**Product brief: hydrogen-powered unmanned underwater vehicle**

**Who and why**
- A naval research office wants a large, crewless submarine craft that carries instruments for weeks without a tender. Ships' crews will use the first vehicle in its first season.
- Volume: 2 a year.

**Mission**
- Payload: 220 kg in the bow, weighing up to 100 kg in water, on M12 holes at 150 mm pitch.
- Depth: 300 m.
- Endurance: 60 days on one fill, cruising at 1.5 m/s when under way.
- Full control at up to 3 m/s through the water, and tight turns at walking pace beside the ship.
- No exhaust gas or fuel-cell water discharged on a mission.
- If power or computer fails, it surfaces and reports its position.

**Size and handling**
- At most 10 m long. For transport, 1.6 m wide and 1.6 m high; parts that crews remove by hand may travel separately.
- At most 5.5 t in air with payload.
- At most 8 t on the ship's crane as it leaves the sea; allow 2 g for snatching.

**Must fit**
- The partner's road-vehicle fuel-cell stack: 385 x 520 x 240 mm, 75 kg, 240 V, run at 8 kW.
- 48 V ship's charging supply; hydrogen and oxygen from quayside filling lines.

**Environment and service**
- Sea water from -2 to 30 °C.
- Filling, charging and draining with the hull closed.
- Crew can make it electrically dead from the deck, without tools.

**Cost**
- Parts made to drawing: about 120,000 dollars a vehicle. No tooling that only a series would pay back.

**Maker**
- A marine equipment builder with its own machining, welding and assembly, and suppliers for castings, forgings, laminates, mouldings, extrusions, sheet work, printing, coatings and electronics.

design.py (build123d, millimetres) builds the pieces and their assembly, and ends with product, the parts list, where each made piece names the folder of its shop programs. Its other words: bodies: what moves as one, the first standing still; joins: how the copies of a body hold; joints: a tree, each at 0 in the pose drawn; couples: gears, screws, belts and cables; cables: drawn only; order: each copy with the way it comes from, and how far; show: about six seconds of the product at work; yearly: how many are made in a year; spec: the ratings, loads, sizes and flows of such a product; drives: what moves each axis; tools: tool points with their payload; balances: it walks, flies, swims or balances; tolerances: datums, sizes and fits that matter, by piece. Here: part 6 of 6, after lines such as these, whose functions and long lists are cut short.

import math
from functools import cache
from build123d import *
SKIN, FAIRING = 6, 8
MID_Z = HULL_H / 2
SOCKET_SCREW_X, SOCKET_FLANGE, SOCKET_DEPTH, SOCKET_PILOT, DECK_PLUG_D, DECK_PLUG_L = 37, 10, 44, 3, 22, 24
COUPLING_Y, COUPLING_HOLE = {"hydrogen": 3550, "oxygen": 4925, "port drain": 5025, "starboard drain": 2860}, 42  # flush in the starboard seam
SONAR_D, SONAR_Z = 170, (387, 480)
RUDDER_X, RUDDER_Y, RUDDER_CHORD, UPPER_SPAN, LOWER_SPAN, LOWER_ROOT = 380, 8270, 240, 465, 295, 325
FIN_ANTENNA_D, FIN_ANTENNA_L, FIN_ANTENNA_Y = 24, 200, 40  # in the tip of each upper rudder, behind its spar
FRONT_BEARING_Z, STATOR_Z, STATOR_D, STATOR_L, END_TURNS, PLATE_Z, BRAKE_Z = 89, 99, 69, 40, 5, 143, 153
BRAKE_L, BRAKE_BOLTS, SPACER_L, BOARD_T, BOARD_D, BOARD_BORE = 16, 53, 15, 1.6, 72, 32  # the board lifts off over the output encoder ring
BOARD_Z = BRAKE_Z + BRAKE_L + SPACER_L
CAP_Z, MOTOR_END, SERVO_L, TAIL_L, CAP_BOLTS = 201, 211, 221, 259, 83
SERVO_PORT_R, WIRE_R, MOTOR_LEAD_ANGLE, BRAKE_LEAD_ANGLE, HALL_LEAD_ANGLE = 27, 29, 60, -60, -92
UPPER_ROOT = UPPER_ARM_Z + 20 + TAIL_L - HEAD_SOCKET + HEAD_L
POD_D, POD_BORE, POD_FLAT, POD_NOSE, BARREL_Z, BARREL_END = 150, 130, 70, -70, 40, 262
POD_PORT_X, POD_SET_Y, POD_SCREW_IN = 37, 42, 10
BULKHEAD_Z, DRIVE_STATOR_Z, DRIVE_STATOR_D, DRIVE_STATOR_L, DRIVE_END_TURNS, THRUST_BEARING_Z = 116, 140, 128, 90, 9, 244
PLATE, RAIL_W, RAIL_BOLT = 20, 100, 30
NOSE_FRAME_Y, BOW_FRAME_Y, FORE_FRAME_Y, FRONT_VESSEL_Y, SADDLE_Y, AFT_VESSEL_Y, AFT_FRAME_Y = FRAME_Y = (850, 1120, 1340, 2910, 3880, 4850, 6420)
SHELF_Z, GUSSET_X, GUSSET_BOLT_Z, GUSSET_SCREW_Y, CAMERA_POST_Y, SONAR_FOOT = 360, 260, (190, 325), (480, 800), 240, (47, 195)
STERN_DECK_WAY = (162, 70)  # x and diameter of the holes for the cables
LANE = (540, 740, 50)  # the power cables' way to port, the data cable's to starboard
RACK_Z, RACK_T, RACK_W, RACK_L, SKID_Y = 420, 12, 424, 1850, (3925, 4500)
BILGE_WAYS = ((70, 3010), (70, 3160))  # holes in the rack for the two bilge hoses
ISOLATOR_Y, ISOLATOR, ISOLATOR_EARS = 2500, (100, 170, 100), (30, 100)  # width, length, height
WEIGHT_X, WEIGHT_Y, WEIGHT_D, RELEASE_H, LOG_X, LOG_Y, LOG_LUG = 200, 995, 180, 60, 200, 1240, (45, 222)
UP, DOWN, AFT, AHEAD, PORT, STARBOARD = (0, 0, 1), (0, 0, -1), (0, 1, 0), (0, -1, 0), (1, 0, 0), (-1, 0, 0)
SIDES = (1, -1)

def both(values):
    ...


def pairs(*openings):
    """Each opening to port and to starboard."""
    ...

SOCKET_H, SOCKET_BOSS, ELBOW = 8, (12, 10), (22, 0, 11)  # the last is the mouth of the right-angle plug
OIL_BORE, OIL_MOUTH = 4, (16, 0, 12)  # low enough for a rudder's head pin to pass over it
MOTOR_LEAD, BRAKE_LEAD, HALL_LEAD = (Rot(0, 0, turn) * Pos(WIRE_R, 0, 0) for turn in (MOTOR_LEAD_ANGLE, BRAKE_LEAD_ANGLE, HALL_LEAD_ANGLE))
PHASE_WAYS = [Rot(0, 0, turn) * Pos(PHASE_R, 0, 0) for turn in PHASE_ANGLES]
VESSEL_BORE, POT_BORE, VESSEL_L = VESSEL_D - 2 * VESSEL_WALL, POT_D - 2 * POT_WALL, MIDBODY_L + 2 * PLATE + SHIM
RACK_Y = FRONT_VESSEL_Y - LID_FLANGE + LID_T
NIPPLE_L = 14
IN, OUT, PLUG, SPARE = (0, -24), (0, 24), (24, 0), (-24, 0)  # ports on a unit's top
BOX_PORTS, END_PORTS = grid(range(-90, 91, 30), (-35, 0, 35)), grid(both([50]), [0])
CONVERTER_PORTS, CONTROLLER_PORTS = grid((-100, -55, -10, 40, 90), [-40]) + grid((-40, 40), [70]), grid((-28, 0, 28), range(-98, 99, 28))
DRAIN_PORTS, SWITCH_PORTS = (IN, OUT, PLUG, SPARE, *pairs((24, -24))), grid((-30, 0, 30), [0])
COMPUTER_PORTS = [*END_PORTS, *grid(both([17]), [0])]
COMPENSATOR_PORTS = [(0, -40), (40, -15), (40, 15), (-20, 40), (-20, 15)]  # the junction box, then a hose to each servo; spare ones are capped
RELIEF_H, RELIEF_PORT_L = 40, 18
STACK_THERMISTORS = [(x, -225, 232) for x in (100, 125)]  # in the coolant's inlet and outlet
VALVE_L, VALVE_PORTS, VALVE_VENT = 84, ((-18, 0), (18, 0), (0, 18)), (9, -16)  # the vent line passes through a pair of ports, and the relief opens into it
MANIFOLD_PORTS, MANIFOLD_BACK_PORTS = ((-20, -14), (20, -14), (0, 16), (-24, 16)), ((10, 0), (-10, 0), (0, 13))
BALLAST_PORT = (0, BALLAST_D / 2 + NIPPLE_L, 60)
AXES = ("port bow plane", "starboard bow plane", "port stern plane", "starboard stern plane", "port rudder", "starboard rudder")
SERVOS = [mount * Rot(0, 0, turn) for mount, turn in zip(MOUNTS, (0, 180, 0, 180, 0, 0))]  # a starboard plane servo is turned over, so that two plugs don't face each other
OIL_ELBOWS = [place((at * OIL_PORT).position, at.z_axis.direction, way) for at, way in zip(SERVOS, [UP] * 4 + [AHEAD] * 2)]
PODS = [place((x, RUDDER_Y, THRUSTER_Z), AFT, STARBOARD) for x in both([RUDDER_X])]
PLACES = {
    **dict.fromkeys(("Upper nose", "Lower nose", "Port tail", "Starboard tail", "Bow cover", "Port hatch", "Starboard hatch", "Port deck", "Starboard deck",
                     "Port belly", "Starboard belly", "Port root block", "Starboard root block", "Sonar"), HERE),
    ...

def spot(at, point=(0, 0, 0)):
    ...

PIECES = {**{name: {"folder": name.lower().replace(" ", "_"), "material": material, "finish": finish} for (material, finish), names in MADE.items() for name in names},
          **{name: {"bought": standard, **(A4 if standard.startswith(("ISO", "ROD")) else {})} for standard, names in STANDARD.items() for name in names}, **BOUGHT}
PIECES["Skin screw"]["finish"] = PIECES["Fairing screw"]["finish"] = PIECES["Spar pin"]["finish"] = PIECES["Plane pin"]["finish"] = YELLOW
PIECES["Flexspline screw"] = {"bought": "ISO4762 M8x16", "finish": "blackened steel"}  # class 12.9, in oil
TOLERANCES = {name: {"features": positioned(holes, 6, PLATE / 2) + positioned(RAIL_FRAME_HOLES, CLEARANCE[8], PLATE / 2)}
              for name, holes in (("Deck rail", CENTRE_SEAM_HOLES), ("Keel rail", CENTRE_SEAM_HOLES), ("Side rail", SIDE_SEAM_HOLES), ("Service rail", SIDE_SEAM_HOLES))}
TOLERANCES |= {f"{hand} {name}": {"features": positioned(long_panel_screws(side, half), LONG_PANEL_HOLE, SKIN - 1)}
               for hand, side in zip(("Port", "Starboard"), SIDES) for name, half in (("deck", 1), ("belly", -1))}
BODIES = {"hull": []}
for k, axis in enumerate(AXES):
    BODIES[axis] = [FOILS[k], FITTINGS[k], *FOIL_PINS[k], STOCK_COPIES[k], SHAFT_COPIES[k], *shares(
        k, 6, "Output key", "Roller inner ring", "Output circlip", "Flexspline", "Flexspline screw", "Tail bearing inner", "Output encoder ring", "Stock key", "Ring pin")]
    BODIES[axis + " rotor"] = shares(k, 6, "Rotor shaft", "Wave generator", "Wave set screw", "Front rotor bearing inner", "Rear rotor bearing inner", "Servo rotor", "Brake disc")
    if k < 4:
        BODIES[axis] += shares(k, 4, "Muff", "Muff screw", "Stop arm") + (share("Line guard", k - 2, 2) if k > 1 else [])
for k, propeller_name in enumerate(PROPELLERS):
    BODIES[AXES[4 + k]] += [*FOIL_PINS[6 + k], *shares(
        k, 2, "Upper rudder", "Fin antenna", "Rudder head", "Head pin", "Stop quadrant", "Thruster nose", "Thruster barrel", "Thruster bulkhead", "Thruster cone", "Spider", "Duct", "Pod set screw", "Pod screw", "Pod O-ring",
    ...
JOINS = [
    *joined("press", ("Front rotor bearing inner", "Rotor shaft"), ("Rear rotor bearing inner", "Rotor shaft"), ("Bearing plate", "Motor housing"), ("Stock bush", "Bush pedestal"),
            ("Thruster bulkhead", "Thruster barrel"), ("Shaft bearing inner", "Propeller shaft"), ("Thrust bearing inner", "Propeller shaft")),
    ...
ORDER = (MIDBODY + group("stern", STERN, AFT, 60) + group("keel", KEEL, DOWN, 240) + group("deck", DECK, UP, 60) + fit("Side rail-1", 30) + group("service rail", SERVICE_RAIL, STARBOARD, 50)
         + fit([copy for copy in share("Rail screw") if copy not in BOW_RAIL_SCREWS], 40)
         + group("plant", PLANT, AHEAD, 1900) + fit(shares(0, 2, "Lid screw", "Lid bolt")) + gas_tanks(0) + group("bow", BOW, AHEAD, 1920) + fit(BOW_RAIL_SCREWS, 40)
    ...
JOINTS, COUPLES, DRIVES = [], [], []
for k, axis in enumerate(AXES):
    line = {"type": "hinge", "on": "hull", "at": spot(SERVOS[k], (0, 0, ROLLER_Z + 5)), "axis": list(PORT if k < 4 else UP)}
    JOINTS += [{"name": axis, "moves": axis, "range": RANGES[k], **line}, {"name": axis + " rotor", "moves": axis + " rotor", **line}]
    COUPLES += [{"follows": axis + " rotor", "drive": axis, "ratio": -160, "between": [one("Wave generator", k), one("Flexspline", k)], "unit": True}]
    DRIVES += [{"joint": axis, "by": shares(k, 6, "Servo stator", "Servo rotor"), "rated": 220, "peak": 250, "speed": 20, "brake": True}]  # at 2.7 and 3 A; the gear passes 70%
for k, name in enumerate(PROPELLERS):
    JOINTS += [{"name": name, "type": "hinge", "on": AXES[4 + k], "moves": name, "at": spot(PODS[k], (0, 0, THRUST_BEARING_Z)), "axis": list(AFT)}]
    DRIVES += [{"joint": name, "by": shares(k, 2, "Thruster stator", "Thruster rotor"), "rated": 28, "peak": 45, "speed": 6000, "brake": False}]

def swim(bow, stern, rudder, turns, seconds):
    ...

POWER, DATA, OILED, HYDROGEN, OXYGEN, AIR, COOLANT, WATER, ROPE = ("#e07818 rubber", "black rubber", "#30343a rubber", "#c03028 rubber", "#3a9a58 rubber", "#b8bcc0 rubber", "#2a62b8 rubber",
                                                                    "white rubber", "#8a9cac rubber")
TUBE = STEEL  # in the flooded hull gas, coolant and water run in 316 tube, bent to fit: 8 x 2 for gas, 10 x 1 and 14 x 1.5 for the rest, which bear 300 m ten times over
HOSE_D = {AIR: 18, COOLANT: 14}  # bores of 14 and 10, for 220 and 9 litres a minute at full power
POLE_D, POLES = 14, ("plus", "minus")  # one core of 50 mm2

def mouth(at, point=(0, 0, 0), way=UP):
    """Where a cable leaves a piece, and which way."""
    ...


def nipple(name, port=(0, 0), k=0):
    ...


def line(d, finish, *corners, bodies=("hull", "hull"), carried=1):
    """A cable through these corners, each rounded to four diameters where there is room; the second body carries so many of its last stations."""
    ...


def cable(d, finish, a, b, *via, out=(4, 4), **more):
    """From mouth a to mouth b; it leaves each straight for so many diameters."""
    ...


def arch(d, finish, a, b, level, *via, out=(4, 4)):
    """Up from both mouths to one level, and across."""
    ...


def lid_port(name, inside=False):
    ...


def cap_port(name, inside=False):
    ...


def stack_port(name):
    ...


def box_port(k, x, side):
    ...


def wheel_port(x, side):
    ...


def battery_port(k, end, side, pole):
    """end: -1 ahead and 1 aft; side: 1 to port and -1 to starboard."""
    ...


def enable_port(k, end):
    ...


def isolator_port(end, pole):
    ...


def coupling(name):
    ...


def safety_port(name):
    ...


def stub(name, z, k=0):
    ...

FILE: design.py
def plant_lines():
    """Inside the power vessel; each hose is listed the way it flows."""
    purge_separator, anode_separator, air_separator = ({port: nipple("Separator", port, k) for port in (IN, OUT, PLUG, SPARE)} for k in range(3))
    controller, converter, drain = ([nipple(name, port) for port in ports] for name, ports in (("Plant controller", CONTROLLER_PORTS), ("Stack converter", CONVERTER_PORTS), ("Drain valve", DRAIN_PORTS)))
    hoses = [
        # The anode loop is shut but for the purge valve. Even stuck open, its orifice passes 0.01 g/s, which is 3% of the air in the combustor.
        (TUBE, lid_port("hydrogen", True), nipple("Hydrogen doser", IN), 651), (HYDROGEN, nipple("Hydrogen doser", OUT), nipple("Hydrogen pump", IN), 755),
        (HYDROGEN, nipple("Hydrogen pump", OUT), stack_port("hydrogen in"), 740), (HYDROGEN, anode_separator[OUT], nipple("Hydrogen pump", SPARE), 715),
        (HYDROGEN, anode_separator[SPARE], nipple("Purge valve", IN), 700), (HYDROGEN, nipple("Purge valve", OUT), purge_separator[IN], 655), (HYDROGEN, purge_separator[OUT], nipple("Combustor", SPARE), 670),
        # The air loop is closed too, so its vapour stays out of the vessel. Oxygen is dosed by the stack's current, and trimmed to 21% by the loop sensor.
        (AIR, nipple("Air blower", OUT), nipple("Loop sensor", IN), 715, (-60, 3610), (-75, 3720)), (AIR, nipple("Loop sensor", OUT), wheel_port(-50, 1), 715),
        (AIR, wheel_port(50, 1), nipple("Air cooler", OUT), 710), (AIR, nipple("Air cooler", IN), air_separator[IN], 680),
        (AIR, air_separator[OUT], nipple("Combustor", IN), 735), (AIR, nipple("Combustor", OUT), nipple("Air blower", SPARE), 760),
        (TUBE, lid_port("oxygen", True), nipple("Oxygen doser", IN), 610), (OXYGEN, nipple("Oxygen doser", OUT), nipple("Air blower", IN), 700, (45, 3370)),
        (WATER, purge_separator[SPARE], drain[0], 725), (WATER, air_separator[SPARE], drain[3], 690, (70, 3400)), (WATER, drain[1], nipple("Water pump", IN), 625),
        (WATER, nipple("Water pump", OUT), lid_port("port water", True), 738), (WATER, nipple("Water pump", SPARE), lid_port("starboard water", True), 615, (-185, 3140), (-185, 3000)),
        # The sea cooler's cold return passes the air cooler and the converter on its way to the stack; the bypass goes straight back.
        (COOLANT, stack_port("coolant out"), nipple("Accumulator", IN), 740), (COOLANT, nipple("Accumulator", OUT), nipple("Coolant pump", IN), 672),
        (COOLANT, nipple("Coolant pump", OUT), nipple("Bypass valve", IN), 690), (COOLANT, nipple("Bypass valve", OUT), lid_port("coolant out", True), 651),
        (COOLANT, lid_port("coolant in", True), nipple("Air cooler", SPARE), 715), (COOLANT, nipple("Air cooler", PLUG), converter[6], 700, (200, 3900), (200, 4560))]
    returns = [(converter[5], 725, (170, 4500)), (nipple("Bypass valve", SPARE), 760, (110, 3700))]
    floor, bilge = MID_Z - VESSEL_BORE / 2 + 6, drain[4:]
    pick_ups = [(Vector(0, RACK_Y + 10, floor), Vector(AFT)), (Vector(0, RACK_Y + RACK_L, floor), Vector(AHEAD))]  # at both ends of the bilge
    loads = [nipple("Loop sensor", SPARE)]
    loads += [nipple(name, PLUG) for name in ("Hydrogen doser", "Water pump", "Hydrogen pump", "Purge valve", "Oxygen doser", "Combustor", "Air blower", "Drain valve", "Bypass valve", "Coolant pump")]
    loads += [purge_separator[PLUG], anode_separator[PLUG], air_separator[PLUG], nipple("Humidity wheel"), nipple("Gas sensor", OUT), nipple("Combustor")]
    loads += [mouth(PLACES["Stack"][0], top) for top in STACK_THERMISTORS]
    return [*[arch(HOSE_D.get(hose[0], 10), *hose) for hose in hoses],
            *[arch(HOSE_D[AIR], AIR, wheel_port(x, -1), stack_port(port), 765, out=(4, 3.53)) for x, port in ((-70, "air in"), (70, "air out"))],
            arch(10, HYDROGEN, stack_port("anode out"), anode_separator[IN], 690, (-112, 3830), (-112, 3760), out=(6, 4)),
            *[arch(HOSE_D[COOLANT], COOLANT, port, stack_port("coolant in"), *way, out=(4, 6)) for port, *way in returns],
            *[cable(6, WATER, port, pick_up, (port[0].X, port[0].Y, 590), (*hole, 590), (*hole, floor + 30), *via, out=(2, 6))
              for port, pick_up, hole, via in zip(bilge, pick_ups, BILGE_WAYS, ([], [(0, 3300, floor)]))],
            *[arch(4, DATA, port, load, 752 + 4 * n) for n, (port, load) in enumerate(zip(controller, loads))],
            arch(5, DATA, controller[-3], mouth(PLACES["Stack"][0], (-120, 225, 216)), 700), arch(6, POWER, controller[-2], converter[0], 630),
            arch(8, DATA, controller[-1], lid_port("data", True), 835, (-61, 4400), (-61, 3150)),
            arch(4, DATA, nipple("Gas sensor", IN), lid_port("data", True), 810, (60, 3700, 845), (-45, 3150, 820), out=(4, 8)),
            *[arch(10, POWER, mouth(PLACES["Stack"][0], (x, 225, 232)), port, 720) for x, port in zip((-40, 40), converter[1:])],
            cable(POLE_D, POWER, converter[3], lid_port("plus", True), (105, 4610, 750), (-190, 4520, 740), (-245, 4400, 560), (-245, 3002, 560), out=(4, 3.43)),
            cable(POLE_D, POWER, converter[4], lid_port("minus", True), (155, 4610, 770), (-170, 4500, 770), (-245, 4380, 610), (-245, 3010, 610), out=(4, 4))]


def gas_lines(gas, k, level, beside, fill):
    """From tank to tank across the vessel, on to the manifold and from its coupling, with the leads of their valves; k is 0 for hydrogen and 1 for oxygen."""
    manifold, found = PLACES["Manifold"][k], []
    side, back = math.copysign(1, manifold.position.X), [mouth(manifold, (*port, -PLATE - NIPPLE_L), DOWN) for port in MANIFOLD_BACK_PORTS]
    for valves, inlet, plug in ((PLACES["Tank valve"][k:4:2], mouth(manifold, (*MANIFOLD_PORTS[k], 84)), mouth(manifold, (*MANIFOLD_PORTS[2], 84))),
                                (PLACES["Tank valve"][4 + k::2], *back[:2])):
        near, far = ([mouth(at, (*port, VALVE_L)) for port in VALVE_PORTS] for at in sorted(valves, key=lambda at: -side * at.position.X))
        for d, look, a, b, end, straight in ((8, TUBE, 1 - k, k, inlet, 4), (5, DATA, 2, 2, plug, 10)):
            y = (far[a][0] + far[a][1] * straight * d).Y
            found += [cable(d, look, far[b], near[a], (-side * 130, y, level), (side * 130, y, level), out=(straight, straight)), cable(d, look, near[b], end, out=(12, 12))]
    return found + [cable(8, TUBE, mouth(manifold, (*MANIFOLD_PORTS[1 - k], 84)), lid_port(gas), *beside, out=(8, 5)),
                    cable(8, TUBE, coupling(gas), mouth(manifold, (*MANIFOLD_PORTS[3], 84)) if k == 0 else back[2], *fill)]


def vent_lines(k, level, order, *ways):
    """One line for each gas, from the regulator's relief through the four tank valves, past their reliefs, to its vent in the skin."""
    def ports(at):
        return sorted((mouth(at, (*port, VALVE_L)) for port in pairs(VALVE_VENT)), key=lambda port: abs(port[0].X))
    inner, outer = zip(*[ports(PLACES["Tank valve"][n]) for n in order])
    found = [cable(10, TUBE, stub("Gas relief", RELIEF_H + NIPPLE_L, k), outer[0], *ways[0], out=(4, 20)), cable(10, TUBE, outer[1], outer[2], *ways[1], out=(20, 20)),
             cable(10, TUBE, outer[3], stub("Gas vent", 34, k), *ways[2], out=(12, 4))]
    for a, b in (inner[:2], inner[2:]):
        found += [cable(10, TUBE, a, b, *[(math.copysign(130, end[0].X), (end[0] + end[1] * 80).Y, level) for end in (a, b)], out=(8, 8))]
    return found


def water_lines():
    """Coolant to the sea cooler, product water to its tanks, the air that it displaces back to the power vessel, and each tank's drain to its coupling."""
    unions = [stub("Cooler union", -PLATE - NIPPLE_L, k) for k in range(2)]
    inlets, vents, drains = ([stub(name, 34, k) for k in range(2)] for name in ("Water inlet", "Air vent", "Water union"))
    return [cable(14, TUBE, lid_port("coolant out"), unions[1], (470, 2808, 651), out=(3.43, 6.29)), cable(14, TUBE, unions[0], lid_port("coolant in"), out=(6.29, 3.43)),
            cable(10, TUBE, lid_port("port water"), inlets[0], (270, 2830, 700), (385, 2850, 720), (385, 4945, 720), out=(4, 6.3)), cable(10, TUBE, lid_port("starboard water"), inlets[1], out=(4, 8)),
            cable(10, TUBE, vents[0], lid_port("port air"), out=(11, 7)), cable(10, TUBE, vents[1], lid_port("starboard air"), out=(8.4, 4)),
            cable(10, TUBE, drains[0], coupling("port drain"), (480, 5000, MID_Z), (-520, COUPLING_Y["port drain"], MID_Z), out=(5, 4)),
            cable(10, TUBE, drains[1], coupling("starboard drain"), (-520, COUPLING_Y["starboard drain"], 450), out=(3.6, 4))]


def power_lines():
    """The 48 V bus, pole by pole: from the converter through the plant isolator and both batteries' terminals to the charging port, and forward to the contactor and the junction boxes."""
    x, z, _ = LANE
    charge = stub("Charging port", -RACK_T - 10)
    return [cable(POLE_D, POWER, lid_port("plus"), isolator_port("plant", "plus"), (12, 2812, 101), out=(4, 4)),
            cable(POLE_D, POWER, lid_port("minus"), isolator_port("plant", "minus"), (-35, 2770, 430), (-12, 2775, 101), out=(4, 4)),
            cable(POLE_D, POWER, isolator_port("battery", "plus"), battery_port(0, -1, -1, "plus"), out=(15, 7)),
            cable(POLE_D, POWER, isolator_port("battery", "minus"), battery_port(0, -1, -1, "minus"), out=(8, 9)),
            *[line(POLE_D, POWER, battery_port(0, 1, 1, pole)[0], battery_port(1, -1, 1, pole)[0]) for pole in POLES],
            *[cable(10, POWER, charge, battery_port(1, 1, -1, pole), (dx, 5300, 1050), (dx, 5060, 1000), (dx, 5060, 200), out=(3.5, 14)) for dx, pole in zip(both([8]), POLES)],  # 25 mm2 for 100 A
            cable(POLE_D, POWER, battery_port(0, -1, 1, "plus"), cap_port("bus"), (20, 2750, 220), (15, 2730, 640), (15, 1550, 640), out=(11.5, 13)),
            cable(POLE_D, POWER, battery_port(0, -1, 1, "minus"), box_port(0, 30, 0), (10, 2740, 130), (0, 2700, 620), (35, 1450, 620), (90, 1330, 680), (90, 1180, 660), (30, 995, 600), out=(11.3, 6)),
            cable(POLE_D, POWER, cap_port("drives"), box_port(0, 30, 1), (110, 1230, 800), (110, 1165, 650), (60, 1060, 620), out=(4, 8)),
            *[cable(POLE_D, POWER, box_port(0, 90, row), box_port(1, 60, row), (380, 1000, 780 + dz), (440, 1170, 790 + dz), (x, 1280, z + dz), (x, 6500, z + dz), (330, 6580, 670 + dz), (60, 6640, 680 + dz),
                    (60, 6900, 900 + dz), out=(15, 7 + dz / POLE_D)) for row, dz in ((-1, -8), (0, 8))]]


def hull_lines():
    """In the flooded hull, from the vessels to the junction boxes, the sensors and the deck."""
    hydrogen_plug, oxygen_plug = (mouth(at, (*MANIFOLD_PORTS[2], 84)) for at in PLACES["Manifold"])
    switch, antenna = [nipple("Dive switch", port) for port in SWITCH_PORTS], stub("Antenna", -RACK_T - 10)
    arming, main, emergency = (stub("Deck socket", -SOCKET_DEPTH, k) for k in range(3))
    x, z, _ = LANE
    return [
        *gas_lines("hydrogen", 0, 920, [(-385, 3500, 720), (-385, 2856, 720)], [(-464, COUPLING_Y["hydrogen"], 866)]),
        *gas_lines("oxygen", 1, 257, [(400, 2862, 190), (180, 2862, 220)], [(-480, 4925, 630), (500, 4925, 630), (500, 4925, 203), (410, 4900, 203), (410, 4700, 203)]),
        *vent_lines(0, 920, (6, 4, 0, 2), [(-440, 4000, 720)], [(410, 4100, 740), (410, 3700, 740)], [(-170, 3150, 930), (-170, 2870, 930), (0, 2800, 1080)]),
        *vent_lines(1, 257, (1, 3, 7, 5), [(350, 3600, 60), (300, 3400, 260)], [(-400, 3700, 190), (-400, 4050, 190)], [(390, 4630, 175), (390, 4925, 175), (300, 4925, 100), (0, 4925, 100)]),
        cable(6, POWER, main, enable_port(0, -1), (-300, 1060, 1000), (-415, 1170, 770), (-x, 1280, z - 12), (-x, 2835, z - 12), (-x, 2835, 260), (-420, 2835, 163), out=(5, 22)),
        line(6, POWER, enable_port(0, 1)[0], enable_port(1, -1)[0]), cable(6, DATA, main, cap_port("deck"), (300, 1080, 980), (300, 1200, 980), out=(5, 15)),
        cable(6, DATA, cap_port("plant"), stub("Plant isolator", ISOLATOR[2] + NIPPLE_L), (-50, 1420, 600), (-15, 2400, 560), out=(20, 20)),
        cable(5, DATA, cap_port("plant"), hydrogen_plug, (-39, 1420, 700), (-39, 2800, 600), (-400, 2870, 735), (-400, 3500, 735), out=(20, 10)),
        cable(5, DATA, cap_port("plant"), oxygen_plug, (-25, 1420, 700), (0, 2830, 520), (140, 2850, 170), (400, 2850, 175), (400, 3600, 175), out=(20, 10)),
        cable(8, DATA, lid_port("data"), cap_port("plant"), (-20, 2700, 640), (-20, 1550, 640), out=(8, 24)),
        cable(8, DATA, antenna, cap_port("deck"), (0, 1620, 1075), (0, 1450, 920), out=(4, 20)), cable(6, DATA, arming, cap_port("deck"), (0, 1450, 940), out=(4, 25)),
        cable(8, DATA, cap_port("data"), box_port(0, -30, 1), (-110, 1200, 790), (-110, 1160, 660), (-30, 1030, 620), out=(5, 12)),
        cable(8, DATA, box_port(0, -90, -1), box_port(1, -60, -1), (-380, 1000, 780), (-440, 1170, 790), (-x, 1280, z), (-x, 6500, z), (-330, 6580, 670), (-60, 6640, 680), (-60, 6900, 880), out=(27, 10)),
        arch(6, POWER, nipple("Emergency battery", PLUG), box_port(0, -60, -1), 470), arch(6, POWER, nipple("Emergency battery", OUT), switch[0], 490),
        *[arch(6, POWER, switch[2 - k], stub("Release", PLATE + NIPPLE_L, k), level) for k, level in enumerate((410, 390))],
        cable(6, POWER, nipple("Emergency battery", IN), arming, (-300, 1080, 900), (-260, 1200, 900), (-60, 1300, 880), (-10, 1420, 900), out=(40, 4)),
        cable(6, POWER, emergency, nipple("Emergency battery", (0, -48)), (-370, 947, 940), out=(10, 4)),
        cable(6, POWER, nipple("Emergency battery"), antenna, (-310, 1090, 915), (-265, 1210, 915), (-70, 1310, 900), (-20, 1440, 920), (-12, 1620, 1070), out=(40, 5)),
        cable(6, POWER, nipple("Emergency battery", SPARE), box_port(1, -90, -1), (-394, 995, 795), (-440, 1170, 802), (-x, 1280, z + 12), (-x, 6500, z + 12), (-330, 6580, 682), (-90, 6640, 692), (-90, 6900, 890),
              out=(27, 14)),
        arch(8, DATA, mouth(Location(), (LOG_X, LOG_Y, SKIN + 206)), box_port(0, 90, 1), 425),
        arch(8, DATA, mouth(Location(), (0, SONAR_FOOT[1], sum(SONAR_Z) / 2 + 32)), box_port(0, -30, -1), 560, (-120, 220), (-190, 500), (-190, 820)),
        cable(6, DATA, stub("Camera", -PLATE - NIPPLE_L), box_port(0, 0, -1), (-190, 520, 600), (-190, 820, 600), out=(8, 30)),
        arch(6, DATA, nipple("Depth gauge"), box_port(0, 0, 1), 545, (-190, 500), (-190, 820)), arch(6, DATA, nipple("Acoustic modem"), box_port(0, 30, -1), 680, (190, 520), (190, 800, 600), (30, 960, 600))]


def ballast_lines():
    """Each pump's cable, and its tubes to the two tanks at its end of the hull."""
    tanks = [mouth(at, BALLAST_PORT, AFT) for at in PLACES["Ballast tank"]]
    bow, stern = ({port: nipple("Ballast pump", port, k) for port in (IN, OUT, PLUG)} for k in range(2))
    return [cable(8, TUBE, bow[IN], tanks[0]), cable(8, TUBE, bow[OUT], tanks[1]), cable(8, OILED, bow[PLUG], box_port(0, -60, 0), (-170, 810, 620), (-170, 900, 620), out=(4, 20)),
            cable(8, TUBE, stern[IN], tanks[2], (-420, 7041, 980), (-420, 6995, 625), (335, 6995, 625), out=(5, 11.4)),
            cable(8, TUBE, stern[OUT], tanks[3], (-420, 7089, 980), (-420, 7089, 590), (-335, 7000, 590), out=(5, 15.8)), arch(8, OILED, stern[PLUG], box_port(1, -30, 0), 980)]


def oil_lines():
    """From a compensator to its junction box and to each servo's cap, so that every seal has 0.3 bar behind it at any depth; the thrusters get their oil through their cables."""
    bow, stern = ([nipple("Compensator", port, k) for port in COMPENSATOR_PORTS] for k in range(2))
    elbows = [mouth(at, OIL_MOUTH, PORT) for at in OIL_ELBOWS]
    found = [arch(8, OILED, bow[0], box_port(0, 60, -1), 545), arch(8, OILED, stern[0], box_port(1, 90, -1), 960),
             arch(8, OILED, bow[2], elbows[0], 636, (300, 1110), (150, 1200)), arch(8, OILED, bow[1], elbows[1], 636, (280, 1100), (140, 1190)),
             cable(8, OILED, stern[1], elbows[2], (420, 7050, 960), (420, 7050, 490), out=(5, 8)), cable(8, OILED, stern[2], elbows[3], (420, 7080, 960), (420, 7080, 506), out=(5, 10))]
    for port, elbow, side in zip(stern[3:], elbows[4:], SIDES):
        via = [(70, 7125, 960), (70, 7220, 960), (95, 7770, 742), (95, 7900, 742), (330, 8080, 720)]
        found += [cable(8, OILED, port, elbow, *[(side * x, y, z) for x, y, z in via], (elbow[0].X, 8198, 740), out=(5, 7))]
    return found


def electronics_lines():
    feed, load = (nipple("Contactor", port)[0] + Vector(0, 7, -7) for port in (PLUG, SPARE))  # lugs on its two studs
    computer = [nipple("Computer", port) for port in COMPUTER_PORTS]
    return [line(POLE_D, POWER, cap_port("bus", True)[0], feed), line(POLE_D, POWER, load, cap_port("drives", True)[0]),
            arch(4, POWER, nipple("Contactor", PLUG), nipple("Bus converter", END_PORTS[0]), 890), arch(4, POWER, nipple("Bus converter"), cap_port("data", True), 905, (-40, 1000)),
            arch(6, POWER, nipple("Bus converter", END_PORTS[1]), safety_port("supply"), 870),
            arch(3, DATA, safety_port("contactor"), nipple("Contactor", IN), 900), arch(4, DATA, safety_port("arming"), cap_port("deck", True), 940),
            arch(6, DATA, safety_port("plant"), cap_port("plant", True), 930), arch(4, DATA, safety_port("computer"), computer[0], 880), arch(5, POWER, safety_port("sensors"), cap_port("data", True), 885, (-30, 960)),
            arch(4, DATA, computer[3], nipple("Inertial unit"), 885), arch(6, DATA, computer[1], cap_port("data", True), 915, (-80, 900), (-85, 1000)), arch(5, DATA, computer[2], cap_port("deck", True), 952)]


def drive_lines():
    """From the junction boxes to the servos, thrusters and fin antennas, and inside each drive."""
    found, (way_x, _) = [], STERN_DECK_WAY
    for k, servo in enumerate(SERVOS):
        side, plug = SIDES[k % 2], mouth(PLACES["Servo plug"][k], ELBOW, PORT)
        box, via = [(box_port(0, 60 * side, 1), []), (box_port(1, 90 * side, 1), [(way_x, 7045, 850), (way_x, 7045, 640), (40, 6990, 540)]),
                    (box_port(1, 60 * side, 1), [(way_x + 18, 7080, 870), (way_x + 18, 7080, 610), (250, 7130, 590), (250, 7500, 590), (230, 7630, 570), (95, 7660, 590), (95, 7770, 730), (95, 7900, 730),
                                                 (300, 8080, 700), (RUDDER_X, 8180, 720)])][k // 2]
        found += [cable(10, OILED, box, plug, *[(side * x, y, z) for x, y, z in via], out=((20, 5, 7)[k // 2], 4)),
                  line(5, DATA, *[spot(servo, (-SERVO_PORT_R, 0, z)) for z in (SERVO_L - 14, BOARD_Z + BOARD_T)]),
                  line(4, POWER, *[spot(servo * MOTOR_LEAD, (0, 0, z)) for z in (BOARD_Z, STATOR_Z + STATOR_L)]), line(2, DATA, *[spot(servo * BRAKE_LEAD, (0, 0, z)) for z in (BOARD_Z, BRAKE_Z + BRAKE_L)]),
                  line(3, DATA, *[spot(servo * HALL_LEAD, (0, 0, z)) for z in (BOARD_Z, STATOR_Z + STATOR_L)])]
    for k, (pod, side) in enumerate(zip(PODS, SIDES)):
        on_pod, top = (AXES[4 + k],) * 2, BARREL_Z + 28
        via = [(way_x - 12, 7075, 910), (way_x - 12, 7075, 545), (265, 7130, 545), (265, 7480, 545), (250, 7630, 530), (70, 7630, 530), (70, 7960, 530), (190, 8090, 500)]
        found += [cable(20, OILED, box_port(1, 0, side), stub("Thruster connector", 34, k), *[(side * x, y, z) for x, y, z in via], out=(5, 3.2), bodies=("hull", AXES[4 + k]))]
        via = [(30, 7140, 920), (30, 7220, 920), (83, 7770, 730), (83, 7900, 730), (250, 8100, 730),
               (250, RUDDER_Y + 60, UPPER_ROOT - 24), (RUDDER_X, RUDDER_Y + FIN_ANTENNA_Y, UPPER_ROOT - 24)]  # a slack loop under the fin
        found += [cable(6, DATA, box_port(1, 30 * side, 1), stub("Fin antenna", 0, k), *[(side * x, y, z) for x, y, z in via], out=(5, 4), bodies=("hull", AXES[4 + k]), carried=4)]
        supply = [(7.5, POWER, [(side * POD_PORT_X, y, POD_NOSE + 15), (side * POD_PORT_X, y, top + 29), (-side * 20, y, top + 29), (-side * 20, y, top)]) for y in both([4])]
        phases = [(7, POWER, [(0.75 * way.X, -28, top), (0.75 * way.X, -28, top + 10), (way.X, way.Y, BULKHEAD_Z - 12), (way.X, way.Y, DRIVE_STATOR_Z)]) for way in (at.position for at in PHASE_WAYS)]
        for d, look, corners in (*supply, *phases, (3, DATA, [(0, 22, top), (0, 22, BULKHEAD_Z - 12)])):
            found += [line(d, look, *[spot(pod, corner) for corner in corners], bodies=on_pod)]
    return found


def rope():
    """A steadying line that hangs from the port bracket's pin over the shoulder, and a short loop on the starboard one."""
    strands = [[(262, 1212, 1280), (328, 1270, 1355), (415, 1265, 1190), (545, 1245, 1135), (612, 1245, 1000), (612, 1260, 870)],
               [(262, 1208, 1244), (305, 1125, 1228), (415, 1215, 1190), (545, 1222, 1135), (612, 1224, 1000), (612, 1240, 870)],
               [(-290, 1208, 1284), (-350, 1228, 1352), (-408, 1296, 1186), (-470, 1330, 1170)]]
    return [line(20, ROPE, *strand) for strand in strands]


# Supply rails
#   240 V, 35 A: the stack, by two cables to the stack converter.
#   48 V bus, 170 A from the converter and 250 A with the two batteries, which the converter and the charging port charge; each pole is a core of 50 mm2.
#     The main plug closes the batteries' enable loop. Pulled, it opens both poles inside each battery and drops the stop chain, and nothing of this bus outside the batteries is live.
#     Both poles reach the power vessel only through the plant isolator. Plus reaches the contactor in the electronics vessel, and minus the bow junction box.
#   48 V drives, 130 A steady and 230 A at peak: from the contactor to the bow junction box, and by two such cores along the port lane to the stern one; each branch has its fuse.
#     Each servo, 3 A at peak: an oil-filled cable with supply and CAN to its servo board, which drives the motor and the brake and reads the Hall sensors and the output encoder ring.
#     Each thruster, 63 A steady and 100 A at peak: an oil-filled cable with two cores of 16 mm2 and CAN to its driver, which feeds the stator by three leads of 16 mm2 and reads the encoder head.
#     Each ballast pump, 6 A: an oil-filled cable with supply and CAN.
#   24 V control, 9.9 A of the bus converter's 12.5; its return to the bus is a pair of cores in the data cable. The safety board parts it among four fuses:
#     2 A for watchdog, arming loop, gas sensor and deck antenna (0.3 A); 3 A for computer and inertial unit (1.1 A); 5 A for sonar, camera, modem, depth gauge, log and both fin antennas (3.5 A),
#     which hang on the junction boxes, by the data cable; 7 A for the stop chain's loads (4.9 A). The deck antenna's serial line reaches the computer through the deck connector.
#   24 V plant, 16 A: the plant controller drives the three pumps, blower, combustor fan, both dosers, purge, drain and bypass valves and humidity wheel. It reads the gas sensor, the loop sensor,
#     both dosers' pressures, the combustor's thermocouple, the stack's two coolant thermistors, the separators' level switches and the cell voltages. The bypass holds the coolant outlet at 70 C.
#     It shuts both dosers and the purge at 85 C in the coolant, 150 C in the combustor, a loop 0.4 bar over the vessel, or oxygen outside 17 to 25%.
#   24 V stop chain, 4.9 A: main plug, arming plug, gas and leak alarm and watchdog in series hold two relays, whose contacts lie in series and are each read back. They feed the coils of the contactor
#     and the plant isolator, the eight tank valves and both shut-off valves. When either drops, the drives lose their supply, the brakes close, and the power vessel is parted from gas and batteries.
#   24 V emergency, 2.3 A: its own battery opens both releases when the computer's signal fails, but only through the arming plug's second pole and the dive switch: on deck or in the crane
#     no weight can drop. It feeds the fin antennas' beacons along the starboard lane, and the deck antenna's by a cable of its own: without its weights the vehicle floats bow up, with the fins under water.
#     The emergency plug closes this battery's enable loop. Pulled, it opens both poles inside the case, by a latching relay that needs no current to stay closed; the computer reads the relay, doesn't dive while it is open, and surfaces if it opens.
CABLES = plant_lines() + water_lines() + power_lines() + hull_lines() + ballast_lines() + oil_lines() + electronics_lines() + drive_lines() + rope()

product = {
    "name": "Fuel-cell unmanned underwater vehicle",
    "yearly": 2,
    "pieces": PIECES,
    "bodies": BODIES,
    "joins": JOINS,
    "joints": JOINTS,
    "couples": COUPLES,
    "drives": DRIVES,
    "tools": [{"on": "Payload shelf-1", "at": [0, NOSE_FRAME_Y - 200, SHELF_Z + PLATE], "payload_kg": 220}],
    "balances": True,  # it swims
    "cables": CABLES,
    "order": ORDER,
    "tolerances": TOLERANCES,
    "show": [swim(15, -16, 0, 2, 1.2), swim(0, 0, 18, 4, 1.4), swim(-20, 18, -18, 8, 2.7), swim(0, 0, 0, 10, 1.5)],
    "spec": {"grams": 4580000,
             "volts": 48, "flows": [{"of": "water", "bar": 3, "bore": 10, **{end: spot(at, (0, 0, -PLATE)) for end, at in zip(("in", "out"), PLACES["Cooler union"][::-1])}}]},  # coolant through the sea cooler
}
